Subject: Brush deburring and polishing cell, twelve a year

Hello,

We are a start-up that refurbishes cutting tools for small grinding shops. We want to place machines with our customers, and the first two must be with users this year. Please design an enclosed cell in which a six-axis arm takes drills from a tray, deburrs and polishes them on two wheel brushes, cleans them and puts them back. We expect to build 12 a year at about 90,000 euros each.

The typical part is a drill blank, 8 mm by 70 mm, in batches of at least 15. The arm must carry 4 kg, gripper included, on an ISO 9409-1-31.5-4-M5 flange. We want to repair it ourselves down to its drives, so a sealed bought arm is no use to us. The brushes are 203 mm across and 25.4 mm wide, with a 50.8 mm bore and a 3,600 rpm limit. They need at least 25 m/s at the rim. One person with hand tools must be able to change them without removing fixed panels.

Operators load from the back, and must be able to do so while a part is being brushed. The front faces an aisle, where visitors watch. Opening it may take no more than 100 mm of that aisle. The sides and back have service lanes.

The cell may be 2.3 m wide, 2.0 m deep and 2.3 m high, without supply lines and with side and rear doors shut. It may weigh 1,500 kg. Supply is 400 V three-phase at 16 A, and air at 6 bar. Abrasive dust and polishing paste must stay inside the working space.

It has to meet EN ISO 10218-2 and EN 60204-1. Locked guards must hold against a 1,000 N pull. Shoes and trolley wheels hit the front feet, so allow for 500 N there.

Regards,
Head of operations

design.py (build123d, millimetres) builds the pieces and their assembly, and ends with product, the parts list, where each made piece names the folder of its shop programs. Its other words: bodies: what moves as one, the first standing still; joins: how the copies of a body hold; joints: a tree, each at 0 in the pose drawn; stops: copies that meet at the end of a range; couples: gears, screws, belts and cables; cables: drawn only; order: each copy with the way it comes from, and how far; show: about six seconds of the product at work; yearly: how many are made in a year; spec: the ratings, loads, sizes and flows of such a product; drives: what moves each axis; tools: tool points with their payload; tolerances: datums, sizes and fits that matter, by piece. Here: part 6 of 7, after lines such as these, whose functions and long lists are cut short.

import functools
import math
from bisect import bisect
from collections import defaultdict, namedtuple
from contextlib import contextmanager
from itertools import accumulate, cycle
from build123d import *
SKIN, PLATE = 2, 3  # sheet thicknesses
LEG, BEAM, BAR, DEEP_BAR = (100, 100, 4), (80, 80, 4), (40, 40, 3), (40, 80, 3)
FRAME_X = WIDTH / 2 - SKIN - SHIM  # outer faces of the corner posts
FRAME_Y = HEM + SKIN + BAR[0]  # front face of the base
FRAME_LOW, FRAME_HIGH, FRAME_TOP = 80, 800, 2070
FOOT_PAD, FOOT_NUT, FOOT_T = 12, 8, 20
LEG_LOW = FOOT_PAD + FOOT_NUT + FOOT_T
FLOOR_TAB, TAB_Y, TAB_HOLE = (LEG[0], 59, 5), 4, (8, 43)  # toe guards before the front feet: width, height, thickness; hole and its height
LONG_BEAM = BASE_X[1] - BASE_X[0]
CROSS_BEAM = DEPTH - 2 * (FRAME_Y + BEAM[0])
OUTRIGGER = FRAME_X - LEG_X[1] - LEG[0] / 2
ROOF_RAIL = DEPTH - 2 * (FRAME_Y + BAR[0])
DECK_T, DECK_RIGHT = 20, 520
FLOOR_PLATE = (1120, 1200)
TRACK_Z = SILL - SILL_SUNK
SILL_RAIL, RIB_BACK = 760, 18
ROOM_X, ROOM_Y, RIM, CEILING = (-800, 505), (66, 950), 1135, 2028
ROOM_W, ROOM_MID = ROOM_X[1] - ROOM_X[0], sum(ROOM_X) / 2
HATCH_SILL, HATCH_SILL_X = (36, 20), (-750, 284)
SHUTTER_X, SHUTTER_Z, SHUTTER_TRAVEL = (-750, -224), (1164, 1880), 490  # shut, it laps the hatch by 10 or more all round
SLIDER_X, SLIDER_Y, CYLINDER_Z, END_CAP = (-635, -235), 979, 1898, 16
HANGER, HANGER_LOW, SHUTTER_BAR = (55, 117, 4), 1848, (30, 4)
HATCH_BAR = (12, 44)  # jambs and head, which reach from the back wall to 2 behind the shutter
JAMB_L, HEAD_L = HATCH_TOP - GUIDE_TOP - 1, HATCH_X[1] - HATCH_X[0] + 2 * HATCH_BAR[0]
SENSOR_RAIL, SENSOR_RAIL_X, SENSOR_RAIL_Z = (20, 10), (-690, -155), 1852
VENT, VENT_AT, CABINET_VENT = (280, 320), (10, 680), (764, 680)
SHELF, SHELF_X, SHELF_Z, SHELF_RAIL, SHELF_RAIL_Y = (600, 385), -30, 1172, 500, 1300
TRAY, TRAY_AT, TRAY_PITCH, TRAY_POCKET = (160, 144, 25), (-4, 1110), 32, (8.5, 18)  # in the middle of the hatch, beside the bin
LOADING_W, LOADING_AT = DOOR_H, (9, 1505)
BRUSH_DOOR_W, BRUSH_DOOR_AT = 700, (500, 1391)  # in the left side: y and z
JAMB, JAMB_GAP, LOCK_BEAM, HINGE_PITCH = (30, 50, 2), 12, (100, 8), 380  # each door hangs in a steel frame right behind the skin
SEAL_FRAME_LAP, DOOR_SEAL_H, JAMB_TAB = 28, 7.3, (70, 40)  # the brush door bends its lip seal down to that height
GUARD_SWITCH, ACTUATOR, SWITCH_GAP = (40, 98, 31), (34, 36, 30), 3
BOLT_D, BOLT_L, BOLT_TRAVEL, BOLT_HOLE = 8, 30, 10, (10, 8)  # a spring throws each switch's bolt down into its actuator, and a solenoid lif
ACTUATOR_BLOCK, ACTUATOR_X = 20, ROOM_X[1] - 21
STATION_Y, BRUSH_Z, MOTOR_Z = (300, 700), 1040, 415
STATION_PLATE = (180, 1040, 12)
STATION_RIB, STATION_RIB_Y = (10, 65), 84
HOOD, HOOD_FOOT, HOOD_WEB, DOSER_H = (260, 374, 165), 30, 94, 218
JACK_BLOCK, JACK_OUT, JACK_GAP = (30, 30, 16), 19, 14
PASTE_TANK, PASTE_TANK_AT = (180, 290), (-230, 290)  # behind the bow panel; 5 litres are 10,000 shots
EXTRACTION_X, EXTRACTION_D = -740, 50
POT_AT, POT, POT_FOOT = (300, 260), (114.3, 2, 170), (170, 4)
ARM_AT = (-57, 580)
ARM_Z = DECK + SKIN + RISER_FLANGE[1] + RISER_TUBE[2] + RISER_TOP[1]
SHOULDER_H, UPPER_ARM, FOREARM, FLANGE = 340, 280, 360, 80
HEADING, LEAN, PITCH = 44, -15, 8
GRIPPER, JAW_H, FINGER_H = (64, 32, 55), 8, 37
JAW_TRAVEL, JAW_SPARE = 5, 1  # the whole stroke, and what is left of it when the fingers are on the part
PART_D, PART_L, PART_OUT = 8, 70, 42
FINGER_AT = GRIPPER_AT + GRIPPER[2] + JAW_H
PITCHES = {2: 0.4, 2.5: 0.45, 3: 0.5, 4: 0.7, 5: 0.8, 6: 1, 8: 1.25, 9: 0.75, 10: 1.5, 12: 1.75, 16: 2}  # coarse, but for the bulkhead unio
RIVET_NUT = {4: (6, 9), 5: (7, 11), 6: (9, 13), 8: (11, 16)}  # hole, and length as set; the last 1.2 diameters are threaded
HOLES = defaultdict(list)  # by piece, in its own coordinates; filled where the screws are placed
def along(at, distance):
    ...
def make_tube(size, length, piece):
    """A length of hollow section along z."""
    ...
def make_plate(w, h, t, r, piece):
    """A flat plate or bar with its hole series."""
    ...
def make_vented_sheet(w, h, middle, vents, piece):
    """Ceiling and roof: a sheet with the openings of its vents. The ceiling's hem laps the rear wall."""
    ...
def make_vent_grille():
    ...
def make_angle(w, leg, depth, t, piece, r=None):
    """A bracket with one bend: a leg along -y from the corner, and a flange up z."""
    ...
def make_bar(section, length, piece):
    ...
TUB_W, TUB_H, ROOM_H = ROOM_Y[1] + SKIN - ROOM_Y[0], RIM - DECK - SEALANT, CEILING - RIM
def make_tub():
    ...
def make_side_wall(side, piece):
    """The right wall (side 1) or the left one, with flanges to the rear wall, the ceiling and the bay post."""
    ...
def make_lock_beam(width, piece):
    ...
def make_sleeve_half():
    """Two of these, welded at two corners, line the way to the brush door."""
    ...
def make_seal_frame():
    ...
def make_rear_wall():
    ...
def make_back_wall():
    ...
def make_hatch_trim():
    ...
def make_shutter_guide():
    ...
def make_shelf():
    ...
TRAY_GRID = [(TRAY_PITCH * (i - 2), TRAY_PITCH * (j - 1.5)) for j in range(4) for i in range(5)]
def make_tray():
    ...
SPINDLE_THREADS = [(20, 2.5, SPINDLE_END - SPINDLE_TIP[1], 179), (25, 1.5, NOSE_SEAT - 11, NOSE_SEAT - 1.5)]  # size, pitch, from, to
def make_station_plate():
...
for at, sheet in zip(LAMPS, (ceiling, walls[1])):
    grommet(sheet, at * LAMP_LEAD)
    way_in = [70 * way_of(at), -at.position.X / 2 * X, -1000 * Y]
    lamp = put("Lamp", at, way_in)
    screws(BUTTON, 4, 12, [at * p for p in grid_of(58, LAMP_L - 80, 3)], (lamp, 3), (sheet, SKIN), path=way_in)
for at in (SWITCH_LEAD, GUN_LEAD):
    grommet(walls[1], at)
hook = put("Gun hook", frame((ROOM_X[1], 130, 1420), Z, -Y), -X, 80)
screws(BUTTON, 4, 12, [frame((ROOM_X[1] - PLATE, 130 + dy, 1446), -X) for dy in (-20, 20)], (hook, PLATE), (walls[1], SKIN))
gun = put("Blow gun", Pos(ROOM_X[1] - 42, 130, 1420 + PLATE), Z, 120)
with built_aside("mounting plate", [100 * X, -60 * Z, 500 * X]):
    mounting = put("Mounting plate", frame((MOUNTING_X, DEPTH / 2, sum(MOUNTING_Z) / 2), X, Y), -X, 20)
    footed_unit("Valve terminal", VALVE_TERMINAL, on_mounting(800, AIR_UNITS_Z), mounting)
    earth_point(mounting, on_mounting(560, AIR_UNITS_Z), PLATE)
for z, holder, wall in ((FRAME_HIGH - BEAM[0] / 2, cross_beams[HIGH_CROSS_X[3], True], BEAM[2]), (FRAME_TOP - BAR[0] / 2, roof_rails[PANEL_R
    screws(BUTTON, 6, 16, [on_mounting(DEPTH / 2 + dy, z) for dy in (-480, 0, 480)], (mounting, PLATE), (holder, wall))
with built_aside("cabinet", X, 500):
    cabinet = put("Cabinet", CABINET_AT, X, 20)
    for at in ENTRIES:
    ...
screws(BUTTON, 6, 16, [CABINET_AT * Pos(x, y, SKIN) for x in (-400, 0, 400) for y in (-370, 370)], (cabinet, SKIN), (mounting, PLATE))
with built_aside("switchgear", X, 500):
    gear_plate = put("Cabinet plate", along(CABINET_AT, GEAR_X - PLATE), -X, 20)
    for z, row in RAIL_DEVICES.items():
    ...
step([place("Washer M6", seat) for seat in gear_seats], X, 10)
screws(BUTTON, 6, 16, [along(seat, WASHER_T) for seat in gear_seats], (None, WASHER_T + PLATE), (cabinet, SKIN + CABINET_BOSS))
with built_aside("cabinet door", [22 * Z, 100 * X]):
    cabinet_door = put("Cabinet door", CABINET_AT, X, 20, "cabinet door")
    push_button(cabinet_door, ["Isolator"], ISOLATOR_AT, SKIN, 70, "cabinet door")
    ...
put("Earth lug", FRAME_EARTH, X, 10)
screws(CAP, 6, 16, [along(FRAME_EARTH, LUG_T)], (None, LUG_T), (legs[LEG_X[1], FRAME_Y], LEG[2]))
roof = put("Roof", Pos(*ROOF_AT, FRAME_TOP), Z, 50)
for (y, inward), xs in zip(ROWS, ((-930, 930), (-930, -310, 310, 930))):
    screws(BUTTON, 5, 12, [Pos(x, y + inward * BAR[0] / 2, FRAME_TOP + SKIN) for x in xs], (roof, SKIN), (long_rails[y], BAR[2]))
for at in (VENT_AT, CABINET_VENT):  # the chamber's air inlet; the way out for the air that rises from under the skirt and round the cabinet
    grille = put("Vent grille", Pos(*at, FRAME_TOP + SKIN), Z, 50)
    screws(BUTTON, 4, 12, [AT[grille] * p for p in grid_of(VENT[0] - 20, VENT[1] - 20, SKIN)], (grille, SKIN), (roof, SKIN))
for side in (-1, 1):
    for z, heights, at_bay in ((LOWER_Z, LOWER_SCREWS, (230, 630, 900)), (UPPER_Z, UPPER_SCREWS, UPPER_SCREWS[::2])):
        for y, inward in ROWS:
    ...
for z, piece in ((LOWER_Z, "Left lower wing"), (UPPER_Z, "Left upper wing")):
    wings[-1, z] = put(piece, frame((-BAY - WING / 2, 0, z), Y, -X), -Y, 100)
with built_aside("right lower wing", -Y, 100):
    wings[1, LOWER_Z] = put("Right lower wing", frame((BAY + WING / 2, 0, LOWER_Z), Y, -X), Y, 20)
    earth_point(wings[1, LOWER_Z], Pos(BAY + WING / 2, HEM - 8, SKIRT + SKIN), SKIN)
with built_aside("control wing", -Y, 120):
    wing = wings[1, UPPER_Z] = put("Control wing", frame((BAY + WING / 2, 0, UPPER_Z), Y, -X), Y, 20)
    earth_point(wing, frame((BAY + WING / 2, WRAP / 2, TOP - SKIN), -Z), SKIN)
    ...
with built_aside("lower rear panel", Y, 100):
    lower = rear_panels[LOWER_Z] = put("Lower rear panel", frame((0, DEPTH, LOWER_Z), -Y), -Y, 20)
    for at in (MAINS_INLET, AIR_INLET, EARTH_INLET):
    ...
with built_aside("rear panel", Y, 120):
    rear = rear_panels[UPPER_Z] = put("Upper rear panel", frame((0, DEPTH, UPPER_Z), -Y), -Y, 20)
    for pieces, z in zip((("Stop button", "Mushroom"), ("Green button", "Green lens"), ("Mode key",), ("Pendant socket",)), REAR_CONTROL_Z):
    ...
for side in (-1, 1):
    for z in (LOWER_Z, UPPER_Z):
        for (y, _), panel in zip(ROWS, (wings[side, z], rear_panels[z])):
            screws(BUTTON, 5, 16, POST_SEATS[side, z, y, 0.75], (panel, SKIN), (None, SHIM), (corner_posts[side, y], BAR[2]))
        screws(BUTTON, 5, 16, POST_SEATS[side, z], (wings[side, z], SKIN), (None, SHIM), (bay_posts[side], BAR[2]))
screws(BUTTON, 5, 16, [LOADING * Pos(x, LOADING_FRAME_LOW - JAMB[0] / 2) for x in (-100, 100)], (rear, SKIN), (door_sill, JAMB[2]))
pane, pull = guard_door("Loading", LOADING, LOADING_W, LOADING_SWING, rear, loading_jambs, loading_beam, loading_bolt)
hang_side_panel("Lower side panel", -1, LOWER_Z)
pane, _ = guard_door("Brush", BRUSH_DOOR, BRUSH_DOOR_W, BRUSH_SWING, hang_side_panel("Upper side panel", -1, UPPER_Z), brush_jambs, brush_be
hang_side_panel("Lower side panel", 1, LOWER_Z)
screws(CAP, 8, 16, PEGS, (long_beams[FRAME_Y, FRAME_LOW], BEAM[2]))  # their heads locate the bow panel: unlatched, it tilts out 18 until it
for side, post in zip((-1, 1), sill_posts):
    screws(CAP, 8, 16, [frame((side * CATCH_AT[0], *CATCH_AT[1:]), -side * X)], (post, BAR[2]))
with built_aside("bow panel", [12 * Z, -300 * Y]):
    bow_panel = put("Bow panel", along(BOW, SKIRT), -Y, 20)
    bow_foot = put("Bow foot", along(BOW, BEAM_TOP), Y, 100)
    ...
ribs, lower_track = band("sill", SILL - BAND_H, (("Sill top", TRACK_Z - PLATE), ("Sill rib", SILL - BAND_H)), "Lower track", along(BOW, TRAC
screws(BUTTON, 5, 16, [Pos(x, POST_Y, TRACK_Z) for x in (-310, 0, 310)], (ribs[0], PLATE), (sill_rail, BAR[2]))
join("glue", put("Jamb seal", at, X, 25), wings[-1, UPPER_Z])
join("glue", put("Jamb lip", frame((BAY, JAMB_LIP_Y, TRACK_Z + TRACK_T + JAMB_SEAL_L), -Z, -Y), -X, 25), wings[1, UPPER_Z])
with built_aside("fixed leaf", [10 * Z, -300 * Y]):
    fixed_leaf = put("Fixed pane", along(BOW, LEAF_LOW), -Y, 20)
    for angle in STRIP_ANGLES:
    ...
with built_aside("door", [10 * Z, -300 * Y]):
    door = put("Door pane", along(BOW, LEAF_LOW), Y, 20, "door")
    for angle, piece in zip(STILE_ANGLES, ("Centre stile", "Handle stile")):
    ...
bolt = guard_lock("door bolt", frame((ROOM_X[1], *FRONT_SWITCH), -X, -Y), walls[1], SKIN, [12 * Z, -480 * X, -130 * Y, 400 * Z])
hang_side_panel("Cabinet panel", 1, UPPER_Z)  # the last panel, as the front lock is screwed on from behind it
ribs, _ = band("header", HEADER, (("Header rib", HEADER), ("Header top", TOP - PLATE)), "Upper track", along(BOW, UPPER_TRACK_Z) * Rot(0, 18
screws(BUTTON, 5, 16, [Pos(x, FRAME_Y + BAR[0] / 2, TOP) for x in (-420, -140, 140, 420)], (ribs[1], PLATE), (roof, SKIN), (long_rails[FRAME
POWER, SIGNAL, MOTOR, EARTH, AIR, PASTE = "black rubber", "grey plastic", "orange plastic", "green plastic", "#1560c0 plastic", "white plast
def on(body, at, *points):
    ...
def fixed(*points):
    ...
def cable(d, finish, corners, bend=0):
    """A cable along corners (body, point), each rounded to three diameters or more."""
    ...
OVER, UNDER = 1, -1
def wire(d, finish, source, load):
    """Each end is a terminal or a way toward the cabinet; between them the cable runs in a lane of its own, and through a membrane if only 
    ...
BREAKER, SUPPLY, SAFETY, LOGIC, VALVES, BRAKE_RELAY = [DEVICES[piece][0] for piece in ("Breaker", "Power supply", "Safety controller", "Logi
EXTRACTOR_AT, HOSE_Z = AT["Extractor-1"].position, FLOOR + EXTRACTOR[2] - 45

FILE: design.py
wire(5, AIR, (VALVES, UNDER), on("cell", AT[tank], (55, 0, PASTE_TANK[1] + 30), (140, 0, PASTE_TANK[1] + 30), (140, -90, PASTE_TANK[1] + 60)))
for (x, y), dy, z in zip(PASTE_LEADS, (-10, 10), (660, 695)):  # the tank's air pressure feeds both dosers
    outlet = on("cell", AT[tank], (-52, dy, PASTE_TANK[1] + 12), (-150, dy, PASTE_TANK[1] + 12))
    cable(6, PASTE, outlet + fixed((-520, y, z - 180), (-520, y, z), (x, y, z), (x, y, TUB_FLOOR + DOSER_H + 52), (EXTRACTION_X + 13, y, TUB_FLOOR + DOSER_H + 52)))
SPIGOT_END, EXTRACTOR_FRONT = FRAME_HIGH - 35, EXTRACTOR_AT.Y - EXTRACTOR[1] / 2
for (x, y), *way in (((EXTRACTION_X, STATION_Y[0]), (-330, STATION_Y[0]), (-330, EXTRACTOR_FRONT)), (POT_AT, (-130, POT_AT[1]), (-130, EXTRACTOR_FRONT)),
                     ((EXTRACTION_X, STATION_Y[1]), (EXTRACTION_X, EXTRACTOR_AT.Y), (EXTRACTOR_AT.X - EXTRACTOR[0] / 2, EXTRACTOR_AT.Y))):
    cable(EXTRACTION_D, SIGNAL, fixed((x, y, SPIGOT_END), *[(*p, HOSE_Z) for p in ((x, y), *way)]))


# ---------------------------------------------------------------- One cycle: deburr, polish, clean, and set the part down in the tray
def over_pocket(pocket, lift):
    """The pose that holds the part upright, so far above the floor of one of the tray's pockets."""
    dx, dy = [tray_at + offset - arm_at for tray_at, offset, arm_at in zip(TRAY_AT, pocket, ARM_AT)]
    out, up = math.hypot(dx, dy), SHELF_Z + TRAY[2] - TRAY_POCKET[1] + lift + PART_OUT + FINGER_H + FINGER_AT + FLANGE - ARM_Z - SHOULDER_H
    bent = math.acos((out**2 + up**2 - UPPER_ARM**2 - FOREARM**2) / (2 * UPPER_ARM * FOREARM))
    lean = math.atan2(out, up) - math.atan2(FOREARM * math.sin(bent), UPPER_ARM + FOREARM * math.cos(bent))
    heading, lean, bent = [math.degrees(angle) for angle in (math.atan2(dy, dx), lean, bent)]
    return [round(angle, 2) for angle in (heading - HEADING, lean - LEAN, bent - ELBOW_BENT, 0, 180 - lean - bent - WRIST_BENT, 0)]


ARM_JOINTS = ("base", "shoulder", "elbow", "roll", "bend", "flange")
# The arm's pose, the seconds to reach it, and how far the shutter is shut by then; it is bolted while the part is at the brushes
CYCLE = [((90, -5, 0, 0, 0, 0), 0.6, 0.35), ((125, 31, -11, 0, -57, 0), 0.6, 0.7), ((122.2, 58.2, -32.6, 16.5, -60.5, 90), 0.5, 1), ((129.6, 56.9, -29.6, -16.5, -64.3, 270), 0.7, 1), ((152, 37, -20, 0, -56, 135), 0.35, 1),
         ((154.5, 62.7, -34.6, 24.2, -72, 0), 0.35, 1), ((160.4, 62.6, -35, -13.2, -72.3, -180), 0.7, 1), ((120, -5, 0, 0, 0, 0), 0.45, 1), ((-30, -5, 0, 0, 0, 0), 0.85, 0.6), ((-86, 41, -25, 0, -16, 0), 0.35, 0.4),
         ((-86, 59, -13.5, 0, -45.5, 90), 0.3, 0.25), ((-86, 41, -25, 0, -16, 0), 0.3, 0.1), ((-30, -5, 0, 0, 0, 0), 0.35, 0), ((46, -5, 0, 0, 0, 0), 0.45, 0),
         (over_pocket(TRAY_GRID[5], 60), 0.45, 0), (over_pocket(TRAY_GRID[5], TRAY_POCKET[1] + 2), 0.15, 0), (over_pocket(TRAY_GRID[5], 0.5), 0.2, 0)]
SHOW = [{"move": {**dict(zip(ARM_JOINTS, pose)), "shutter": SHUTTER_TRAVEL * shut, "shutter bolt": BOLT_TRAVEL * (3 < k < 8), "brush 1": 900 * min(k, 8), "brush 2": 900 * min(k, 8)}, "seconds": seconds}
        for k, (pose, seconds, shut) in enumerate(CYCLE, 1)]
SHOW.append({"move": dict.fromkeys(("jaw 1", "jaw 2"), JAW_TRAVEL - JAW_SPARE), "seconds": 0.2})

# ---------------------------------------------------------------- Parts list
WHITE, BLUE, LINING, GREY, DARK, PANEL_GREY = "#d6d6c8 paint", "#03328c paint", "#ccd8dc paint", "#8f9897 paint", "#283434 paint", "#818984 paint"


def copies(piece, shape):
    return [at * shape for at in PLACES[piece]]


def male(d, pitch, z0, z1):
    return [{"male": True, "d": d, "pitch": pitch, "from": [0, 0, z0], "to": [0, 0, z1]}]


def female(d, pitch, z0, z1):
    return [{**male(d, pitch, z0, z1)[0], "male": False}]


def rivet_thread(m):
    return female(m, PITCHES[m], 1.2 * m - RIVET_NUT[m][1], -RIVET_NUT[m][1])


def tapped(piece):
    return [{"male": False, "d": h.d, "pitch": PITCHES[h.d], "from": xyz(h.at.position), "to": xyz(along(h.at, -h.thread).position)} for h in HOLES[piece] if h.kind == "tap"]

PIECES = {
    "Foot plate": {"folder": "foot_plate", "material": "mild steel S235", "finish": WHITE},
    "Floor tab": {"folder": "floor_tab", "material": "mild steel S235", "finish": WHITE},
    "Leg": {"folder": "leg", "material": "mild steel S235", "finish": WHITE},
    "Low beam": {"folder": "low_beam", "material": "mild steel S235", "finish": WHITE},
    "High beam": {"folder": "high_beam", "material": "mild steel S235", "finish": WHITE},
    "Station beam": {"folder": "station_beam", "material": "mild steel S235", "finish": WHITE},
    "Low cross beam": {"folder": "low_cross_beam", "material": "mild steel S235", "finish": WHITE},
    "High cross beam": {"folder": "high_cross_beam", "material": "mild steel S235", "finish": WHITE},
    "Outrigger": {"folder": "outrigger", "material": "mild steel S235", "finish": WHITE},
    "Corner post": {"folder": "corner_post", "material": "mild steel S235", "finish": WHITE},
    "Bay post": {"folder": "bay_post", "material": "mild steel S235", "finish": WHITE},
    "Sill post": {"folder": "sill_post", "material": "mild steel S235", "finish": WHITE},
    "Sill rail": {"folder": "sill_rail", "material": "mild steel S235", "finish": WHITE},
    "Long rail": {"folder": "long_rail", "material": "mild steel S235", "finish": WHITE},
    "Floor rail": {"folder": "floor_rail", "material": "mild steel S235", "finish": WHITE},
    "Hatch post": {"folder": "hatch_post", "material": "mild steel S235", "finish": WHITE},
    "Roof rail": {"folder": "roof_rail", "material": "mild steel S235", "finish": WHITE},
    "Shelf post": {"folder": "shelf_post", "material": "mild steel S235", "finish": WHITE},
    "Shelf rail": {"folder": "shelf_rail", "material": "mild steel S235", "finish": WHITE},
    "Door post": {"folder": "door_post", "material": "mild steel S235", "finish": WHITE},
    "Loading jamb": {"folder": "loading_jamb", "material": "mild steel S235", "finish": WHITE},
    "Loading sill": {"folder": "loading_sill", "material": "mild steel S235", "finish": WHITE},
    "Loading lock beam": {"folder": "loading_lock_beam", "material": "mild steel S235", "finish": WHITE},
    "Floor plate": {"folder": "floor_plate", "material": "galvanised steel DX51D", "finish": "zinc steel"},
    "Deck": {"folder": "deck", "material": "mild steel S235", "finish": WHITE},
    "Tub": {"folder": "tub", "material": "stainless steel 304", "finish": "stainless steel"},
    "Left tub end": {"folder": "left_tub_end", "material": "stainless steel 304", "finish": "stainless steel"},
    "Right tub end": {"folder": "right_tub_end", "material": "stainless steel 304", "finish": "stainless steel"},
    "Rear wall": {"folder": "rear_wall", "material": "steel DC01", "finish": LINING},
    "Ceiling": {"folder": "ceiling", "material": "steel DC01", "finish": LINING},
    "Left wall": {"folder": "left_wall", "material": "steel DC01", "finish": LINING},
    "Right wall": {"folder": "right_wall", "material": "steel DC01", "finish": LINING},
    "Sleeve half": {"folder": "sleeve_half", "material": "steel DC01", "finish": LINING},
    "Seal frame": {"folder": "seal_frame", "material": "steel DC01", "finish": LINING},
    "Brush jamb": {"folder": "brush_jamb", "material": "mild steel S235", "finish": LINING},
    "Jamb tab": {"folder": "jamb_tab", "material": "mild steel S235", "finish": LINING},
    "Brush lock beam": {"folder": "brush_lock_beam", "material": "mild steel S235", "finish": LINING},
    "Vent grille": {"folder": "vent_grille", "material": "stainless steel 304", "finish": "stainless steel"},
    "Gun hook": {"folder": "gun_hook", "material": "stainless steel 304", "finish": "stainless steel"},
    "Hatch trim": {"folder": "hatch_trim", "material": "aluminium 5052-H32", "finish": "aluminium"},
    "Shutter guide": {"folder": "shutter_guide", "material": "acetal (POM)", "finish": "white plastic"},
    "Hatch sill": {"folder": "hatch_sill", "material": "aluminium 6063-T6", "finish": "aluminium"},
    "Back wall": {"folder": "back_wall", "material": "steel DC01", "finish": LINING},
    "Sensor rail": {"folder": "sensor_rail", "material": "aluminium 6063-T6", "finish": "#77786f paint"},
    "Hatch jamb": {"folder": "hatch_jamb", "material": "aluminium 6063-T6", "finish": "aluminium"},
    "Hatch head": {"folder": "hatch_head", "material": "aluminium 6063-T6", "finish": "aluminium"},
    "Shutter": {"folder": "shutter", "material": "steel DC01", "finish": LINING},
    "Hanger": {"folder": "hanger", "material": "stainless steel 304", "finish": "stainless steel"},
    "Shutter bar": {"folder": "shutter_bar", "material": "stainless steel 304", "finish": "stainless steel"},
    "Actuator block": {"folder": "actuator_block", "material": "aluminium 6063-T6", "finish": "aluminium"},
    "Shelf": {"folder": "shelf", "material": "stainless steel 304", "finish": "stainless steel"},
    "Tray": {"folder": "tray", "material": "acetal (POM)", "finish": "grey plastic"},
    "Camera bracket": {"folder": "camera_bracket", "material": "stainless steel 304", "finish": "stainless steel"},
    "Station plate": {"folder": "station_plate", "material": "mild steel S235", "finish": WHITE},
    "Station rib": {"folder": "station_rib", "material": "mild steel S235", "finish": WHITE},
    "Motor plate": {"folder": "motor_plate", "material": "mild steel S235", "finish": WHITE},
    "Jack block": {"folder": "jack_block", "material": "mild steel S235", "finish": WHITE},
    "Spindle housing": {"folder": "spindle_housing", "material": "aluminium 6061-T6", "finish": "aluminium"},
    "Spindle shaft": {"folder": "spindle_shaft", "material": "steel C45", "finish": "steel", "threads": [{"male": True, "d": d, "pitch": p, "from": [0, 0, a], "to": [0, 0, b]} for d, p, a, b in SPINDLE_THREADS]},
    "Nose cap": {"folder": "nose_cap", "material": "aluminium 6061-T6", "finish": "aluminium"},
    "Brush flange": {"folder": "brush_flange", "material": "aluminium 6061-T6", "finish": "aluminium"},
    "Belt guard": {"folder": "belt_guard", "material": "galvanised steel DX51D", "finish": "zinc steel"},
    "Hood": {"folder": "hood", "material": "stainless steel 304", "finish": "stainless steel"},
    "Hood flap": {"folder": "hood_flap", "material": "stainless steel 304", "finish": "stainless steel"},
    "Riser flange": {"folder": "riser_flange", "material": "mild steel S235", "finish": WHITE},
    "Riser tube": {"folder": "riser_tube", "material": "mild steel S235", "finish": WHITE},
    "Riser top": {"folder": "riser_top", "material": "mild steel S235", "finish": WHITE},
    "Harness plate": {"folder": "harness_plate", "material": "galvanised steel DX51D", "finish": "zinc steel"},
    "Pot foot": {"folder": "pot_foot", "material": "stainless steel 304", "finish": "stainless steel"},
    "Pot": {"folder": "pot", "material": "stainless steel 304", "finish": "stainless steel"},
    "Rack foot": {"folder": "rack_foot", "material": "stainless steel 304", "finish": "stainless steel"},
    "Rack post": {"folder": "rack_post", "material": "stainless steel 304", "finish": "stainless steel"},
    "Rack fork": {"folder": "rack_fork", "material": "stainless steel 304", "finish": "stainless steel"},
    "Nest": {"folder": "nest", "material": "acetal (POM)", "finish": "black plastic"},
    "Mounting plate": {"folder": "mounting_plate", "material": "galvanised steel DX51D", "finish": "zinc steel"},
    "Cabinet plate": {"folder": "cabinet_plate", "material": "galvanised steel DX51D", "finish": "zinc steel"},
    "Roof": {"folder": "roof", "material": "steel DC01", "finish": WHITE},
    "Lower side panel": {"folder": "lower_side_panel", "material": "steel DC01", "finish": WHITE},
    "Upper side panel": {"folder": "upper_side_panel", "material": "steel DC01", "finish": WHITE},
    "Cabinet panel": {"folder": "cabinet_panel", "material": "steel DC01", "finish": WHITE},
    "Left lower wing": {"folder": "left_lower_wing", "material": "steel DC01", "finish": WHITE},
    "Right lower wing": {"folder": "right_lower_wing", "material": "steel DC01", "finish": WHITE},
    "Left upper wing": {"folder": "left_upper_wing", "material": "steel DC01", "finish": WHITE},
    "Control wing": {"folder": "control_wing", "material": "steel DC01", "finish": WHITE},
    "Screen plate": {"folder": "screen_plate", "material": "aluminium 5052-H32", "finish": PANEL_GREY},
    "Button plate": {"folder": "button_plate", "material": "aluminium 5052-H32", "finish": PANEL_GREY},
    "Lower rear panel": {"folder": "lower_rear_panel", "material": "steel DC01", "finish": WHITE},
    "Upper rear panel": {"folder": "upper_rear_panel", "material": "steel DC01", "finish": WHITE},
    "Door bar": {"folder": "door_bar", "material": "aluminium 6063-T6", "finish": "aluminium"},
    "Long door bar": {"folder": "long_door_bar", "material": "aluminium 6063-T6", "finish": "aluminium"},
    "Loading pane": {"folder": "loading_pane", "material": "PC", "finish": "clear"},
    "Brush pane": {"folder": "brush_pane", "material": "PC", "finish": "clear"},
    "Lock angle": {"folder": "lock_angle", "material": "mild steel S235", "finish": "zinc steel"},
    "Filter door": {"folder": "filter_door", "material": "aluminium 5052-H32", "finish": WHITE},
    "Filter keeper": {"folder": "filter_keeper", "material": "steel DC01", "finish": WHITE},
    "Bow panel": {"folder": "bow_panel", "material": "steel DC01", "finish": BLUE},
    "Band": {"folder": "band", "material": "steel DC01", "finish": BLUE},
    "Bow foot": {"folder": "bow_foot", "material": "steel DC01", "finish": BLUE},
    "Bow rib": {"folder": "bow_rib", "material": "steel DC01", "finish": BLUE},
    "Bow hook": {"folder": "bow_hook", "material": "steel DC01", "finish": BLUE},
    "Sill top": {"folder": "sill_top", "material": "steel DC01", "finish": LINING},
    "Sill rib": {"folder": "sill_rib", "material": "steel DC01", "finish": BLUE},
    "Header rib": {"folder": "header_rib", "material": "steel DC01", "finish": LINING},
    "Header top": {"folder": "header_top", "material": "steel DC01", "finish": BLUE},
    "Latch keeper": {"folder": "latch_keeper", "material": "steel DC01", "finish": BLUE},
    "Lower track": {"folder": "lower_track", "material": "acetal (POM)", "finish": "#7b7a70 plastic"},
    "Upper track": {"folder": "upper_track", "material": "acetal (POM)", "finish": "#7b7a70 plastic"},
    "Fixed pane": {"folder": "fixed_pane", "material": "PC", "finish": "clear"},
    "Door pane": {"folder": "door_pane", "material": "PC", "finish": "clear"},
    "Strip": {"folder": "strip", "material": "aluminium 6063-T6", "finish": "#77786f paint"},
    "Meeting strip": {"folder": "meeting_strip", "material": "aluminium 6063-T6", "finish": "#77786f paint"},
    "Actuator bracket": {"folder": "actuator_bracket", "material": "stainless steel 304", "finish": "stainless steel"},
    "Centre stile": {"folder": "centre_stile", "material": "aluminium 6063-T6", "finish": "#d3d5cc paint"},
    "Handle stile": {"folder": "handle_stile", "material": "aluminium 6063-T6", "finish": "#d3d5cc paint"},
    "Stile cap": {"folder": "stile_cap", "material": "stainless steel 304", "finish": "stainless steel"},
    "Spacer": {"folder": "spacer", "material": "stainless steel 303", "finish": "stainless steel"},
    "Base": {"folder": "base", "material": "aluminium A356", "finish": GREY},
    "Turret": {"folder": "turret", "material": "aluminium A356", "finish": GREY},
    "Upper arm": {"folder": "upper_arm", "material": "aluminium A356", "finish": GREY},
    "Elbow": {"folder": "elbow", "material": "aluminium A356", "finish": GREY},
    "Forearm": {"folder": "forearm", "material": "aluminium A356", "finish": GREY},
    "Turntable": {"folder": "turntable", "material": "aluminium 6061-T6", "finish": GREY},
    "Stop dog": {"folder": "stop_dog", "material": "alloy steel 42CrMo4", "finish": "blackened steel"},
    "Stop lug": {"folder": "stop_lug", "material": "alloy steel 42CrMo4", "finish": "blackened steel"},
    "Roll hub": {"folder": "roll_hub", "material": "aluminium 6061-T6", "finish": GREY},
    "Wrist": {"folder": "wrist", "material": "aluminium 6061-T6", "finish": DARK},
    "Trunnion": {"folder": "trunnion", "material": "aluminium 6061-T6", "finish": "aluminium"},
    "Torque arm": {"folder": "torque_arm", "material": "stainless steel 304", "finish": "stainless steel"},
    "Bend carrier": {"folder": "bend_carrier", "material": "aluminium 6061-T6", "finish": "aluminium"},
    "Bend shaft": {"folder": "bend_shaft", "material": "steel C45", "finish": "steel"},
    "Bend motor housing": {"folder": "bend_motor_housing", "material": "aluminium 6061-T6", "finish": "aluminium"},
    "Tool collar": {"folder": "tool_collar", "material": "aluminium 6061-T6", "finish": "#6f7060 paint"},
    "Finger": {"folder": "finger", "material": "steel C45", "finish": "blackened steel"},
    "Big cap": {"folder": "big_cap", "material": "PA12", "finish": GREY},
    "Small cap": {"folder": "small_cap", "material": "PA12", "finish": GREY},
    "Nose cover": {"folder": "nose_cover", "material": "PA12", "finish": GREY},
    "Belt cover": {"folder": "belt_cover", "material": "PA12", "finish": GREY},
    "Side cover": {"folder": "side_cover", "material": "PA12", "finish": "#b4bcbb paint"},
    "Wrist cover": {"folder": "wrist_cover", "material": "PA12", "finish": DARK},
    "Big gasket": {"folder": "big_gasket", "material": "rubber NBR", "finish": "black rubber"},
    "Small gasket": {"folder": "small_gasket", "material": "rubber NBR", "finish": "black rubber"},
    "Nose gasket": {"folder": "nose_gasket", "material": "rubber NBR", "finish": "black rubber"},
    "Belt gasket": {"folder": "belt_gasket", "material": "rubber NBR", "finish": "black rubber"},
    "Side gasket": {"folder": "side_gasket", "material": "rubber NBR", "finish": "black rubber"},
    "Large motor housing": {"folder": "large_motor_housing", "material": "aluminium 6061-T6", "finish": "aluminium"},
    "Large motor cap": {"folder": "large_motor_cap", "material": "aluminium 6061-T6", "finish": "aluminium"},
    "Large rotor shaft": {"folder": "large_rotor_shaft", "material": "steel C45", "finish": "steel"},
    "Large cable tube": {"folder": "large_cable_tube", "material": "stainless steel 304", "finish": "stainless steel"},
    "Large board spacer": {"folder": "large_board_spacer", "material": "PA12", "finish": "black plastic"},
    "Large encoder board": {"folder": "large_encoder_board", "material": "FR4", "finish": "green plastic"},
    "Large fixed race": {"bought": "strain wave reducer size 32, 100:1, hollow, with crossed roller bearing", "finish": "blackened steel", "material": "steel"},
    "Large circular spline": {"bought": "strain wave reducer size 32, 100:1, hollow, with crossed roller bearing", "finish": "blackened steel", "material": "steel", "grams": 1000, "threads": tapped("Large circular spline")},
    "Large output ring": {"bought": "strain wave reducer size 32, 100:1, hollow, with crossed roller bearing", "finish": "steel", "material": "steel", "grams": 900, "threads": tapped("Large output ring")},
    "Large flexspline": {"bought": "strain wave reducer size 32, 100:1, hollow, with crossed roller bearing", "finish": "steel", "material": "steel"},
    "Large lip seal": {"bought": "strain wave reducer size 32, 100:1, hollow, with crossed roller bearing", "finish": "black rubber", "material": "rubber NBR", "grams": 10},
    "Large wave generator": {"bought": "strain wave reducer size 32, 100:1, hollow, with crossed roller bearing", "finish": "steel", "material": "steel", "grams": 420},
    "Large stator": {"bought": "frameless servo motor 85 x 26, 750 W, 2.4 Nm at 3000 rpm, 5000 rpm at most", "finish": "copper", "material": "steel", "grams": 640},
    "Large rotor": {"bought": "frameless servo motor 85 x 26, 750 W, 2.4 Nm at 3000 rpm, 5000 rpm at most", "finish": "steel", "material": "steel", "grams": 230},
    "Large brake": {"bought": "spring-applied brake 24 V, 2.5 Nm", "finish": "zinc steel", "material": "steel", "grams": 620, "threads": tapped("Large brake")},
    "Large brake disc": {"bought": "spring-applied brake 24 V, 2.5 Nm", "finish": "steel", "material": "steel", "grams": 70},
    "Large encoder ring": {"bought": "encoder ring magnet, large, two poles, NdFeB N48SH, epoxy coated", "finish": "black plastic", "material": "neodymium"},
    "Medium motor housing": {"folder": "medium_motor_housing", "material": "aluminium 6061-T6", "finish": "aluminium"},
    "Medium motor cap": {"folder": "medium_motor_cap", "material": "aluminium 6061-T6", "finish": "aluminium"},
    "Medium rotor shaft": {"folder": "medium_rotor_shaft", "material": "steel C45", "finish": "steel"},
    "Medium cable tube": {"folder": "medium_cable_tube", "material": "stainless steel 304", "finish": "stainless steel"},
    "Medium board spacer": {"folder": "medium_board_spacer", "material": "PA12", "finish": "black plastic"},
    "Medium encoder board": {"folder": "medium_encoder_board", "material": "FR4", "finish": "green plastic"},
    "Medium fixed race": {"bought": "strain wave reducer size 25, 100:1, hollow, with crossed roller bearing", "finish": "blackened steel", "material": "steel"},
    "Medium circular spline": {"bought": "strain wave reducer size 25, 100:1, hollow, with crossed roller bearing", "finish": "blackened steel", "material": "steel", "grams": 400, "threads": tapped("Medium circular spline")},
    "Medium output ring": {"bought": "strain wave reducer size 25, 100:1, hollow, with crossed roller bearing", "finish": "steel", "material": "steel", "grams": 370, "threads": tapped("Medium output ring")},
    "Medium flexspline": {"bought": "strain wave reducer size 25, 100:1, hollow, with crossed roller bearing", "finish": "steel", "material": "steel"},
    "Medium lip seal": {"bought": "strain wave reducer size 25, 100:1, hollow, with crossed roller bearing", "finish": "black rubber", "material": "rubber NBR", "grams": 6},
    "Medium wave generator": {"bought": "strain wave reducer size 25, 100:1, hollow, with crossed roller bearing", "finish": "steel", "material": "steel", "grams": 170},
    "Medium stator": {"bought": "frameless servo motor 60 x 20, 400 W, 1.0 Nm at 3800 rpm, 6000 rpm at most", "finish": "copper", "material": "steel", "grams": 250},
    "Medium rotor": {"bought": "frameless servo motor 60 x 20, 400 W, 1.0 Nm at 3800 rpm, 6000 rpm at most", "finish": "steel", "material": "steel", "grams": 75},
    "Medium brake": {"bought": "spring-applied brake 24 V, 1.2 Nm", "finish": "zinc steel", "material": "steel", "grams": 270, "threads": tapped("Medium brake")},
    "Medium brake disc": {"bought": "spring-applied brake 24 V, 1.2 Nm", "finish": "steel", "material": "steel", "grams": 35},
    "Medium encoder ring": {"bought": "encoder ring magnet, medium, two poles, NdFeB N48SH, epoxy coated", "finish": "black plastic", "material": "neodymium"},
    "Small motor housing": {"folder": "small_motor_housing", "material": "aluminium 6061-T6", "finish": "aluminium"},
    "Small motor cap": {"folder": "small_motor_cap", "material": "aluminium 6061-T6", "finish": "aluminium"},
    "Small rotor shaft": {"folder": "small_rotor_shaft", "material": "steel C45", "finish": "steel"},
    "Small cable tube": {"folder": "small_cable_tube", "material": "stainless steel 304", "finish": "stainless steel"},
    "Small board spacer": {"folder": "small_board_spacer", "material": "PA12", "finish": "black plastic"},
    "Small encoder board": {"folder": "small_encoder_board", "material": "FR4", "finish": "green plastic"},
    "Small fixed race": {"bought": "strain wave reducer size 17, 50:1 or 80:1, hollow, with crossed roller bearing", "finish": "blackened steel", "material": "steel"},
    "Small circular spline": {"bought": "strain wave reducer size 17, 50:1 or 80:1, hollow, with crossed roller bearing", "finish": "blackened steel", "material": "steel", "grams": 150, "threads": tapped("Small circular spline")},
    "Small output ring": {"bought": "strain wave reducer size 17, 50:1 or 80:1, hollow, with crossed roller bearing", "finish": "steel", "material": "steel", "grams": 130, "threads": tapped("Small output ring")},
    "Small flexspline": {"bought": "strain wave reducer size 17, 50:1 or 80:1, hollow, with crossed roller bearing", "finish": "steel", "material": "steel"},
    "Small lip seal": {"bought": "strain wave reducer size 17, 50:1 or 80:1, hollow, with crossed roller bearing", "finish": "black rubber", "material": "rubber NBR", "grams": 3},
    "Small wave generator": {"bought": "strain wave reducer size 17, 50:1 or 80:1, hollow, with crossed roller bearing", "finish": "steel", "material": "steel", "grams": 60},
    "Small stator": {"bought": "frameless servo motor 38 x 16, 100 W, 0.3 Nm at 3200 rpm, 6000 rpm at most", "finish": "copper", "material": "steel", "grams": 75},
    "Small rotor": {"bought": "frameless servo motor 38 x 16, 100 W, 0.3 Nm at 3200 rpm, 6000 rpm at most", "finish": "steel", "material": "steel", "grams": 22},
    "Small brake": {"bought": "spring-applied brake 24 V, 0.4 Nm", "finish": "zinc steel", "material": "steel", "grams": 100, "threads": tapped("Small brake")},
    "Small brake disc": {"bought": "spring-applied brake 24 V, 0.4 Nm", "finish": "steel", "material": "steel", "grams": 15},
    "Small encoder ring": {"bought": "encoder ring magnet, small, two poles, NdFeB N48SH, epoxy coated", "finish": "black plastic", "material": "neodymium"},
    "6805 inner ring": {"bought": "ball bearing 6805-2RS, 25 x 37 x 7", "finish": "steel", "material": "bearing steel 100Cr6"},
    "6805 outer ring": {"bought": "ball bearing 6805-2RS, 25 x 37 x 7", "finish": "steel", "material": "bearing steel 100Cr6"},
    "6804 inner ring": {"bought": "ball bearing 6804-2RS, 20 x 32 x 7", "finish": "steel", "material": "bearing steel 100Cr6"},
    "6804 outer ring": {"bought": "ball bearing 6804-2RS, 20 x 32 x 7", "finish": "steel", "material": "bearing steel 100Cr6"},
    "6802 inner ring": {"bought": "ball bearing 6802-2RS, 15 x 24 x 5", "finish": "steel", "material": "bearing steel 100Cr6"},
    "6802 outer ring": {"bought": "ball bearing 6802-2RS, 15 x 24 x 5", "finish": "steel", "material": "bearing steel 100Cr6"},
    "685 inner ring": {"bought": "ball bearing 685-2Z, 5 x 11 x 5", "finish": "steel", "material": "bearing steel 100Cr6"},
    "685 outer ring": {"bought": "ball bearing 685-2Z, 5 x 11 x 5", "finish": "steel", "material": "bearing steel 100Cr6"},
    "6204 inner ring": {"bought": "BEARING 6204"},
    "6204 outer ring": {"bought": "BEARING 6204"},
    "7205 inner ring": {"bought": "angular contact bearing 7205 B, 25 x 52 x 15", "finish": "steel", "material": "bearing steel 100Cr6"},
    "7205 outer ring": {"bought": "angular contact bearing 7205 B, 25 x 52 x 15", "finish": "steel", "material": "bearing steel 100Cr6"},
    "61807 inner ring": {"bought": "ball bearing 61807-2RS, 35 x 47 x 7", "finish": "steel", "material": "bearing steel 100Cr6"},
    "61807 outer ring": {"bought": "ball bearing 61807-2RS, 35 x 47 x 7", "finish": "steel", "material": "bearing steel 100Cr6"},
    "Dowel 3x8": {"bought": "ISO2338 3x8"},
    "Dowel 4x10": {"bought": "ISO2338 4x10"},
    "Dowel 5x10": {"bought": "ISO2338 5x10"},
    "Dowel 6x10": {"bought": "ISO2338 6x10"},
    "Dowel 8x20": {"bought": "ISO2338 8x20"},
    "Dowel 10x30": {"bought": "ISO2338 10x30"},
    "Stop buffer": {"bought": "self-adhesive polyurethane pad 20 x 18 x 3, 95 Shore A", "finish": "black rubber", "material": "TPU"},
    "Bend pulley": {"bought": "toothed pulley 2GT, 40 teeth, bore 15 with flat", "finish": "aluminium", "material": "aluminium", "grams": 9},
    "Plain pulley": {"bought": "toothed pulley 2GT, 40 teeth, without flanges, bore 15 with flat", "finish": "aluminium", "material": "aluminium", "grams": 8},
    "Bend belt": {"bought": "toothed belt 300-2GT-6", "finish": "black rubber", "material": "rubber", "grams": 3},
    "Changer master": {"bought": "tool changer, size 50, arm side, locked by spring, released by air, with rotary feed-through for two air lines and three signals", "finish": "#6f7060 paint", "material": "aluminium", "grams": 190, "threads": tapped("Changer master")},
    "Swivel ring": {"bought": "tool changer, size 50, arm side, locked by spring, released by air, with rotary feed-through for two air lines and three signals", "finish": "#6f7060 paint", "material": "aluminium", "grams": 80, "threads": tapped("Swivel ring")},
    "Changer plate": {"bought": "tool changer, size 50, tool side", "finish": "#6f7060 paint", "material": "aluminium", "grams": 100, "threads": tapped("Changer plate")},
    "Gripper": {"bought": "parallel gripper with air cylinder, shut by its spring, 5 mm a jaw, 120 N", "finish": "#4b5350 paint", "material": "aluminium", "grams": 260},
    "Jaw": {"bought": "parallel gripper with air cylinder, shut by its spring, 5 mm a jaw, 120 N", "finish": "steel", "material": "steel", "grams": 25, "threads": tapped("Jaw")},
    "Drill blank": {"bought": "HSS drill blank 8 x 70", "finish": "steel", "material": "steel", "prop": True},
    "Push fitting": {"bought": "push-in fitting M5 for 4 mm hose", "finish": "nickel", "material": "brass", "grams": 4, "threads": male(5, 0.8, 0, -4)},
    "Bulkhead union": {"bought": "push-in bulkhead union M9 x 0.75, for 4 mm hose at both ends", "finish": "nickel", "material": "brass", "grams": 7, "threads": male(9, 0.75, 0, -5)},
    "Sensor socket": {"bought": "sensor connector M5, three poles, socket and plug", "finish": "black plastic", "material": "brass", "grams": 4, "threads": male(5, 0.8, 0, -4)},
    "Hose holder": {"bought": "holder for three 4 mm lines, with M4 stud", "finish": "black plastic", "material": "PA6", "grams": 4, "threads": male(4, 0.7, 0, -7)},
    "Gripper valve": {"bought": "double 3/2 solenoid valve 24 V 1 W", "finish": "black plastic", "material": "aluminium", "grams": 40},
    "Levelling foot": {"bought": "levelling foot M16 x 60, pad 80", "finish": "zinc steel", "material": "steel", "grams": 420, "threads": male(16, 2, FOOT_PAD - 1, 70)},
    "Thin nut M16": {"bought": "ISO4035 M16"},
    "Arm controller": {"bought": "six-axis servo controller 400 V 2 kW with safe torque off, and safe speed and safe zones from two-channel encoders", "finish": "dark grey paint", "material": "steel", "grams": 35000},
    "Extractor": {"bought": "dust and mist extractor 400 V 1.1 kW with filter", "finish": "light grey paint", "material": "steel", "grams": 48000},
    "Hose spigot": {"bought": "flanged hose spigot 50", "finish": "zinc steel", "material": "steel"},
    "Lamp": {"bought": "LED machine lamp 24 V 12 W IP67", "finish": "white plastic", "material": "PC", "grams": 450},
    "Guard switch": {"bought": "guard switch with locking bolt, locked by spring, lifted by solenoid, 24 V, coded, two channels, 1000 N", "finish": "#c0282a plastic", "material": "PA6-GF30", "grams": 380, "threads": tapped("Guard switch")},
    "Lock bolt": {"bought": "guard switch with locking bolt, locked by spring, lifted by solenoid, 24 V, coded, two channels, 1000 N", "finish": "stainless steel", "material": "stainless steel 304"},
    "Actuator": {"bought": "coded actuator for guard switch with locking bolt", "finish": "dark grey paint", "material": "zinc", "grams": 150, "threads": tapped("Actuator")},
    "Pull": {"bought": "bridge handle 240", "finish": "black plastic", "material": "PA6-GF30"},
    "Rivet nut M4": {"bought": "flush rivet nut M4", "finish": "zinc steel", "material": "steel", "threads": rivet_thread(4)},
    "Rivet nut M5": {"bought": "flush rivet nut M5", "finish": "zinc steel", "material": "steel", "threads": rivet_thread(5)},
    "Rivet nut M6": {"bought": "flush rivet nut M6", "finish": "zinc steel", "material": "steel", "threads": rivet_thread(6)},
    "Rivet nut M8": {"bought": "flush rivet nut M8", "finish": "zinc steel", "material": "steel", "threads": rivet_thread(8)},
    "Set screw": {"bought": "ISO4026 M4x8"},
    "Washer M3": {"bought": "ISO7089 M3"},
    "Earth stud": {"bought": "STUD M6x16"},
    "Nut M6": {"bought": "ISO4032 M6"},
    "Nut M8": {"bought": "ISO4032 M8"},
    "Shim": {"bought": "laminated shim washer 5.5 x 15 x 2, peeled to size", "finish": "stainless steel", "material": "stainless steel 304"},
    "Wall spacer": {"bought": "spacer washer 5.5 x 15 x 4", "finish": "stainless steel", "material": "stainless steel 304"},
    "Lead bush": {"bought": "insulating bush 4 x 5 x 10.5", "finish": "white plastic", "material": "PA6"},
    "Short lead bush": {"bought": "insulating bush 4 x 5 x 8.5", "finish": "white plastic", "material": "PA6"},
    "Motor socket": {"bought": "keyed and latching connector, four poles, 600 V 8.5 A, socket and plug", "finish": "black plastic", "material": "PC V0"},
    "Motor plug": {"bought": "keyed and latching connector, four poles, 600 V 8.5 A, socket and plug", "finish": "black plastic", "material": "PC V0"},
    "Gland nut": {"bought": "gland nut M20 x 1.5", "finish": "grey plastic", "material": "PA6", "threads": female(20, 1.5, 0, 6)},
    "Spindle grommet": {"bought": "grommet 80 x 88 x 2", "finish": "black rubber", "material": "rubber NBR"},
    "Harness socket": {"bought": "heavy-duty connector socket, 24 power and 6 signal poles, one air line, keyed", "finish": "grey paint", "material": "aluminium", "grams": 190, "threads": tapped("Harness socket")},
    "Harness plug": {"bought": "heavy-duty connector plug with hood and cable glands, 24 power and 6 signal poles, one air line, keyed", "finish": "grey paint", "material": "aluminium", "grams": 280},
    "Blow gun": {"bought": "blow gun 6 bar", "finish": "#0f5fb4 plastic", "material": "acetal (POM)", "grams": 190},
    "Rodless cylinder": {"bought": "guided rodless air cylinder 25 x 490 with end switches", "finish": "aluminium", "material": "aluminium", "grams": 3400, "threads": tapped("Rodless cylinder")},
    "Slider": {"bought": "guided rodless air cylinder 25 x 490 with end switches", "finish": "aluminium", "material": "aluminium", "grams": 700, "threads": tapped("Slider")},
    "Bin": {"bought": "storage bin 200 x 182 x 68", "finish": "#0616a8 plastic", "material": "PP", "grams": 210},
    "Camera": {"bought": "smart camera 24 V 6 W with lens and ring light, IP67", "finish": "black plastic", "material": "aluminium", "grams": 320, "threads": tapped("Camera")},
    "Locknut": {"bought": "self-locking bearing nut KM5, M25 x 1.5", "finish": "steel", "material": "steel", "threads": female(25, 1.5, 0, 7)},
    "Shaft seal": {"bought": "radial shaft seal 32 x 45 x 7", "finish": "black rubber", "material": "rubber NBR", "grams": 8},
    "Brush motor": {"bought": "three-phase motor IEC 80 B14, 400 V 1.5 kW, 2 poles, with thermistor", "finish": "#1c3f94 paint", "material": "aluminium", "grams": 10500, "threads": tapped("Brush motor")},
    "Motor rotor": {"bought": "three-phase motor IEC 80 B14, 400 V 1.5 kW, 2 poles, with thermistor", "finish": "steel", "material": "steel", "grams": 3500},
    "Washer M6": {"bought": "heavy washer DIN 7349 M6", "finish": "zinc steel", "material": "steel"},
    "Key": {"bought": "parallel key DIN 6885 A 6 x 6 x 18", "finish": "steel", "material": "steel"},
    "Brush key": {"bought": "parallel key DIN 6885 A 8 x 7 x 36", "finish": "steel", "material": "steel"},
    "Pulley": {"bought": "ribbed pulley PJ, 71, bore 19 with keyway and set screw", "finish": "blackened steel", "material": "steel", "threads": tapped("Pulley")},
    "Spindle belt": {"bought": "ribbed belt 5 PJ 1473", "finish": "black rubber", "material": "rubber", "grams": 60},
    "Brush": {"bought": "wheel brush 203 x 25.4, bore 50.8, abrasive nylon, 3600 rpm", "finish": "#5c6062 plastic", "material": "PA6", "grams": 650},
    "Lock nut M20": {"bought": "ISO7040 M20"},
    "Washer M20": {"bought": "ISO7089 M20"},
    "Paste doser": {"bought": "air-driven paste doser 6 bar, fed under pressure, 0.5 ml a shot", "finish": "aluminium", "material": "aluminium", "grams": 380, "threads": tapped("Paste doser")},
    "Paste tank": {"bought": "paste pressure tank 5 l, 4 bar, with regulator, relief valve and two outlets", "finish": "stainless steel", "material": "stainless steel 304", "grams": 5500},
    "Air wipe": {"bought": "air wipe ring 74, 6 bar", "finish": "aluminium", "material": "aluminium", "grams": 420, "threads": tapped("Air wipe")},
    "Cabinet": {"bought": "steel wall enclosure 1000 x 800 x 405, IP54", "finish": "light grey paint", "material": "steel", "grams": 30000, "threads": tapped("Cabinet")},
    "Cabinet door": {"bought": "door with foamed gasket and lift-off hinges, for wall enclosure 1000 x 800", "finish": WHITE, "material": "steel", "grams": 13000},
    "Entry plate": {"bought": "cable entry plate with 22 membranes for 3 to 8 mm, IP54", "finish": "grey plastic", "material": "PA6"},
    "Length gauge": {"bought": "touch probe M12, 24 V", "finish": "stainless steel", "material": "stainless steel 304", "grams": 70, "threads": male(12, 1.75, 0, -30)},
    "DIN rail": {"bought": "mounting rail EN 60715 TH35 x 7.5", "finish": "zinc steel", "material": "steel"},
    "Breaker": {"bought": "circuit breaker 3 poles 400 V 16 A", "finish": "light grey plastic", "material": "PC V0", "grams": 380},
    "Contactor": {"bought": "safety contactor 400 V 18 A, coil 24 V", "finish": "light grey plastic", "material": "PC V0", "grams": 450},
    "Power supply": {"bought": "power supply 400 V to 24 V 10 A", "finish": "light grey plastic", "material": "PC V0", "grams": 1100},
    "Terminal block": {"bought": "terminal strip 20 ways with earth terminals", "finish": "light grey plastic", "material": "PC V0", "grams": 260},
    "Safety controller": {"bought": "safety controller 24 V, twelve two-channel inputs, with standstill monitor", "finish": "light grey plastic", "material": "PC V0", "grams": 300},
    "Brake relay": {"bought": "safety relay 24 V, two force-guided contacts of 4 A and a feedback contact", "finish": "light grey plastic", "material": "PC V0", "grams": 200},
    "Logic controller": {"bought": "programmable controller 24 V with fieldbus", "finish": "light grey plastic", "material": "PC V0", "grams": 520},
    "Motor breaker": {"bought": "motor circuit breaker 400 V, set to 2.5 A", "finish": "light grey plastic", "material": "PC V0", "grams": 330},
    "Fuse module": {"bought": "electronic fuse 24 V, four channels of 4 A", "finish": "light grey plastic", "material": "PC V0", "grams": 170},
    "Buffer battery": {"bought": "battery module 24 V 3.4 Ah with charger, for mounting rail", "finish": "dark grey plastic", "material": "PC V0", "grams": 3200},
    "Inverter": {"bought": "frequency inverter 400 V 1.5 kW with safe torque off and braking resistor", "finish": "dark grey plastic", "material": "PC V0", "grams": 1500},
    "Valve terminal": {"bought": "valve terminal, six 5/2 valves 24 V", "finish": "grey plastic", "material": "aluminium", "grams": 1100},
    "Air service unit": {"bought": "filter regulator G1/2 with lockable shut-off, gauge, drain, dump valve and pressure switch", "finish": "grey plastic", "material": "aluminium", "grams": 1600},
    "Isolator": {"bought": "lockable isolator 400 V 25 A", "finish": "#d8b820 plastic", "material": "PA6", "grams": 180, "threads": male(22, 1, 0, -16)},
    "Ring nut": {"bought": "ring nut M22 x 1", "finish": "black plastic", "material": "PA6", "grams": 4, "threads": female(22, 1, 0, 6)},
    "Stud": {"bought": "STUD M4x12"},
    "Nut M4": {"bought": "ISO4032 M4"},
    "Touch panel": {"bought": "touch panel 10 inch, 24 V 12 W, with mounting clips", "finish": "#0b1626 plastic", "material": "PC", "grams": 1100, "threads": tapped("Touch panel")},
    "Display": {"bought": "touch panel 10 inch, 24 V 12 W, with mounting clips", "finish": "#e4ecf2 plastic", "material": "glass"},
    "Green button": {"bought": "push button 22 mm, 24 V, green", "finish": "black plastic", "material": "PA6", "grams": 35, "threads": male(22, 1, 0, -16)},
    "Green lens": {"bought": "push button 22 mm, 24 V, green", "finish": "#19e58a plastic", "material": "PC", "grams": 3},
    "Red button": {"bought": "push button 22 mm, 24 V, red", "finish": "black plastic", "material": "PA6", "grams": 35, "threads": male(22, 1, 0, -16)},
    "Red lens": {"bought": "push button 22 mm, 24 V, red", "finish": "#8c1020 plastic", "material": "PC", "grams": 3},
    "Black button": {"bought": "push button 22 mm, 24 V, black", "finish": "black plastic", "material": "PA6", "grams": 35, "threads": male(22, 1, 0, -16)},
    "Black lens": {"bought": "push button 22 mm, 24 V, black", "finish": "#0c1028 plastic", "material": "PC", "grams": 3},
    "USB socket": {"bought": "USB panel socket 22 mm", "finish": "stainless steel", "material": "stainless steel 304", "grams": 30, "threads": male(22, 1, 0, -16)},
    "Stop button": {"bought": "emergency stop button 22 mm, two break contacts", "finish": "#f2d010 plastic", "material": "PA6", "grams": 70, "threads": male(22, 1, 0, -16)},
    "Mushroom": {"bought": "emergency stop button 22 mm, two break contacts", "finish": "#d8301c plastic", "material": "PA6", "grams": 15},
    "Mode key": {"bought": "key switch 22 mm, 24 V, two channels: automatic, manual, brake release", "finish": "black plastic", "material": "PA6", "grams": 70, "threads": male(22, 1, 0, -16)},
    "Pendant socket": {"bought": "round connector 22 mm, 17 poles, socket and plug", "finish": "nickel", "material": "brass", "grams": 110, "threads": male(22, 1, 0, -16)},
    "Pendant": {"bought": "teach pendant 24 V with three-position enabling switch, stop button, axis keys and 8 m cable", "finish": "dark grey plastic", "material": "PC-ABS", "grams": 1200},
    "Pendant holder": {"bought": "wall holder for teach pendant", "finish": "black plastic", "material": "PC-ABS"},
    "Fixed leaf": {"bought": "torque hinge 50, 3.5 Nm", "finish": "black paint", "material": "zinc"},
    "Moving leaf": {"bought": "torque hinge 50, 3.5 Nm", "finish": "black paint", "material": "zinc"},
    "Latch": {"bought": "quarter-turn latch 22 mm with detent", "finish": "black paint", "material": "zinc", "threads": male(22, 1, 0, -16)},
    "Latch insert": {"bought": "quarter-turn latch 22 mm with detent", "finish": "black paint", "material": "zinc", "threads": tapped("Latch insert")},
    "Latch cam": {"bought": "latch tongue 37 x 19 x 4", "finish": "zinc steel", "material": "steel"},
    "Harness grommet": {"bought": "clamping grommet 16 x 30 x 9", "finish": "black rubber", "material": "rubber NBR"},
    "Roll grommet": {"bought": "clamping grommet 9 x 16 x 6", "finish": "black rubber", "material": "rubber NBR"},
    "Grommet": {"bought": "grommet 6 x 12 x 2", "finish": "black rubber", "material": "rubber NBR"},
    "Wall seal": {"bought": "self-adhesive sponge rubber strip 30 x 5", "finish": "black rubber", "material": "foam"},
    "Jamb seal": {"bought": "self-adhesive sponge rubber strip 16 x 12", "finish": "dark grey rubber", "material": "foam"},
    "Jamb lip": {"bought": "self-adhesive lip seal 14 x 15, EPDM 60 Shore A", "finish": "dark grey rubber", "material": "rubber EPDM"},
    "Door seal": {"bought": "self-adhesive lip seal 14 x 15, EPDM 60 Shore A, as a mitred frame", "finish": "black rubber", "material": "rubber EPDM"},
    "Cable gland": {"bought": "cable gland M20 with strain relief, 7 to 13 mm", "finish": "grey plastic", "material": "PA6", "threads": male(20, 1.5, 0, -12)},
    "Panel clip": {"bought": "mounting clip for touch panel", "finish": "black plastic", "material": "PA6"},
    "Earth lug": {"bought": "ring terminal M6 with toothed washer", "finish": "tin", "material": "copper"},
    "Handle": {"bought": "bar handle 25 x 375, two M6 stand-offs", "finish": "stainless steel", "material": "stainless steel 304", "grams": 520, "threads": tapped("Handle")},
    "Knob": {"bought": "cylindrical knob 22 with M6 stud", "finish": "black plastic", "material": "PA6", "grams": 25, "threads": male(6, 1, -KNOB_STUD + 20, -KNOB_STUD)},

    **{name: {"bought": size} for name, size in SCREWS.items()},
}

if __name__ == "__main__":
    assembly = Compound(children=[
        *copies("Foot plate", make_plate(LEG[0], LEG[1], FOOT_T, 6, "Foot plate")),  # Foot plate
        *copies("Floor tab", make_angle(FLOOR_TAB[0], FRAME_Y - TAB_Y, *FLOOR_TAB[1:], "Floor tab")),  # Floor tab
        *copies("Leg", make_tube(LEG, FRAME_HIGH - LEG_LOW, "Leg")),  # Leg
        *copies("Low beam", make_tube(BEAM, LONG_BEAM, "Low beam")),  # Low beam
        *copies("High beam", make_tube(BEAM, LONG_BEAM, "High beam")),  # High beam
        *copies("Station beam", make_tube(BEAM, CROSS_BEAM, "Station beam")),  # Station beam
        *copies("Low cross beam", make_tube(BEAM, CROSS_BEAM, "Low cross beam")),  # Low cross beam
        *copies("High cross beam", make_tube(BEAM, CROSS_BEAM, "High cross beam")),  # High cross beam
        *copies("Outrigger", make_tube(BAR, OUTRIGGER, "Outrigger")),  # Outrigger
        *copies("Corner post", make_tube(BAR, FRAME_TOP - FRAME_LOW, "Corner post")),  # Corner post
        *copies("Bay post", make_tube(BAR, FRAME_TOP - FRAME_LOW, "Bay post")),  # Bay post
        *copies("Sill post", make_tube(BAR, TRACK_Z - PLATE - BAR[0] - FRAME_HIGH + BEAM[0], "Sill post")),  # Sill post
        *copies("Sill rail", make_tube(BAR, SILL_RAIL, "Sill rail")),  # Sill rail
        *copies("Long rail", make_tube(BAR, 2 * FRAME_X, "Long rail")),  # Long rail
        *copies("Floor rail", make_tube(DEEP_BAR, DECK_SIZE[0], "Floor rail")),  # Floor rail
        *copies("Hatch post", make_tube(DEEP_BAR, FRAME_TOP - FRAME_HIGH - 2 * BAR[0], "Hatch post")),  # Hatch post
        *copies("Roof rail", make_tube(BAR, ROOF_RAIL, "Roof rail")),  # Roof rail
        *copies("Shelf post", make_tube(BAR, SHELF_Z - PLATE - BAR[0] - FRAME_HIGH, "Shelf post")),  # Shelf post
        *copies("Shelf rail", make_tube(BAR, SHELF_RAIL, "Shelf rail")),  # Shelf rail
        *copies("Door post", make_tube(BAR, FRAME_TOP - FRAME_HIGH + BEAM[0], "Door post")),  # Door post
        *copies("Loading jamb", make_tube(JAMB, LOADING_JAMB_L, "Loading jamb")),  # Loading jamb
        *copies("Loading sill", make_tube(JAMB, LOADING_FRAME_W, "Loading sill")),  # Loading sill
        *copies("Loading lock beam", make_lock_beam(LOADING_W, "Loading lock beam")),  # Loading lock beam
        *copies("Floor plate", make_plate(FLOOR_PLATE[0], FLOOR_PLATE[1], PLATE, 5, "Floor plate")),  # Floor plate
        *copies("Deck", make_plate(DECK_SIZE[0], DECK_SIZE[1], DECK_T, 10, "Deck")),  # Deck
        *copies("Tub", make_tub()),  # Tub
        *copies("Left tub end", make_plate(TUB_W, TUB_H, SKIN, 2, "Left tub end")),  # Left tub end
        *copies("Right tub end", make_plate(TUB_W, TUB_H, SKIN, 2, "Right tub end")),  # Right tub end
        *copies("Rear wall", make_rear_wall()),  # Rear wall
        *copies("Ceiling", make_vented_sheet(ROOM_W + 2 * SKIN, ROOM_Y[1] - ROOM_Y[0], CEILING_AT, [VENT_AT], "Ceiling")),  # Ceiling
        *copies("Left wall", make_side_wall(-1, "Left wall")),  # Left wall
        *copies("Right wall", make_side_wall(1, "Right wall")),  # Right wall
        *copies("Sleeve half", make_sleeve_half()),  # Sleeve half
        *copies("Seal frame", make_seal_frame()),  # Seal frame
        *copies("Brush jamb", make_tube(JAMB, BRUSH_JAMB_L, "Brush jamb")),  # Brush jamb
        *copies("Jamb tab", make_plate(*JAMB_TAB, PLATE, 3, "Jamb tab")),  # Jamb tab
        *copies("Brush lock beam", make_lock_beam(BRUSH_DOOR_W, "Brush lock beam")),  # Brush lock beam
        *copies("Vent grille", make_vent_grille()),  # Vent grille
        *copies("Gun hook", make_gun_hook()),  # Gun hook
        *copies("Hatch trim", make_hatch_trim()),  # Hatch trim
        *copies("Shutter guide", make_shutter_guide()),  # Shutter guide
        *copies("Hatch sill", make_bar(HATCH_SILL, HATCH_SILL_X[1] - HATCH_SILL_X[0], "Hatch sill")),  # Hatch sill
        *copies("Back wall", make_back_wall()),  # Back wall
        *copies("Sensor rail", make_bar(SENSOR_RAIL, SENSOR_RAIL_X[1] - SENSOR_RAIL_X[0], "Sensor rail")),  # Sensor rail
        *copies("Hatch jamb", make_bar(HATCH_BAR, JAMB_L, "Hatch jamb")),  # Hatch jamb
        *copies("Hatch head", make_bar(HATCH_BAR, HEAD_L, "Hatch head")),  # Hatch head
        *copies("Shutter", make_plate(SHUTTER_X[1] - SHUTTER_X[0], SHUTTER_Z[1] - SHUTTER_Z[0], PLATE, 3, "Shutter")),  # Shutter
        *copies("Hanger", make_plate(HANGER[0], HANGER[1], HANGER[2], 3, "Hanger")),  # Hanger
        *copies("Shutter bar", make_bar(SHUTTER_BAR, SLIDER_X[1] - SLIDER_X[0], "Shutter bar")),  # Shutter bar
        *copies("Actuator block", make_bar(ACTUATOR[:2], ACTUATOR_BLOCK, "Actuator block")),  # Actuator block
        *copies("Shelf", make_shelf()),  # Shelf
        *copies("Tray", make_tray()),  # Tray
        *copies("Camera bracket", make_angle(60, 125, 46, PLATE, "Camera bracket")),  # Camera bracket
        *copies("Station plate", make_station_plate()),  # Station plate
        *copies("Station rib", make_bar(STATION_RIB, STATION_PLATE[1] - 20, "Station rib")),  # Station rib
        *copies("Motor plate", make_motor_plate()),  # Motor plate
        *copies("Jack block", make_bar(JACK_BLOCK[:2], JACK_BLOCK[2], "Jack block")),  # Jack block
        *copies("Spindle housing", make_spindle_housing()),  # Spindle housing
        *copies("Spindle shaft", make_spindle_shaft()),  # Spindle shaft
        *copies("Nose cap", make_nose_cap()),  # Nose cap
        *copies("Brush flange", make_brush_flange()),  # Brush flange
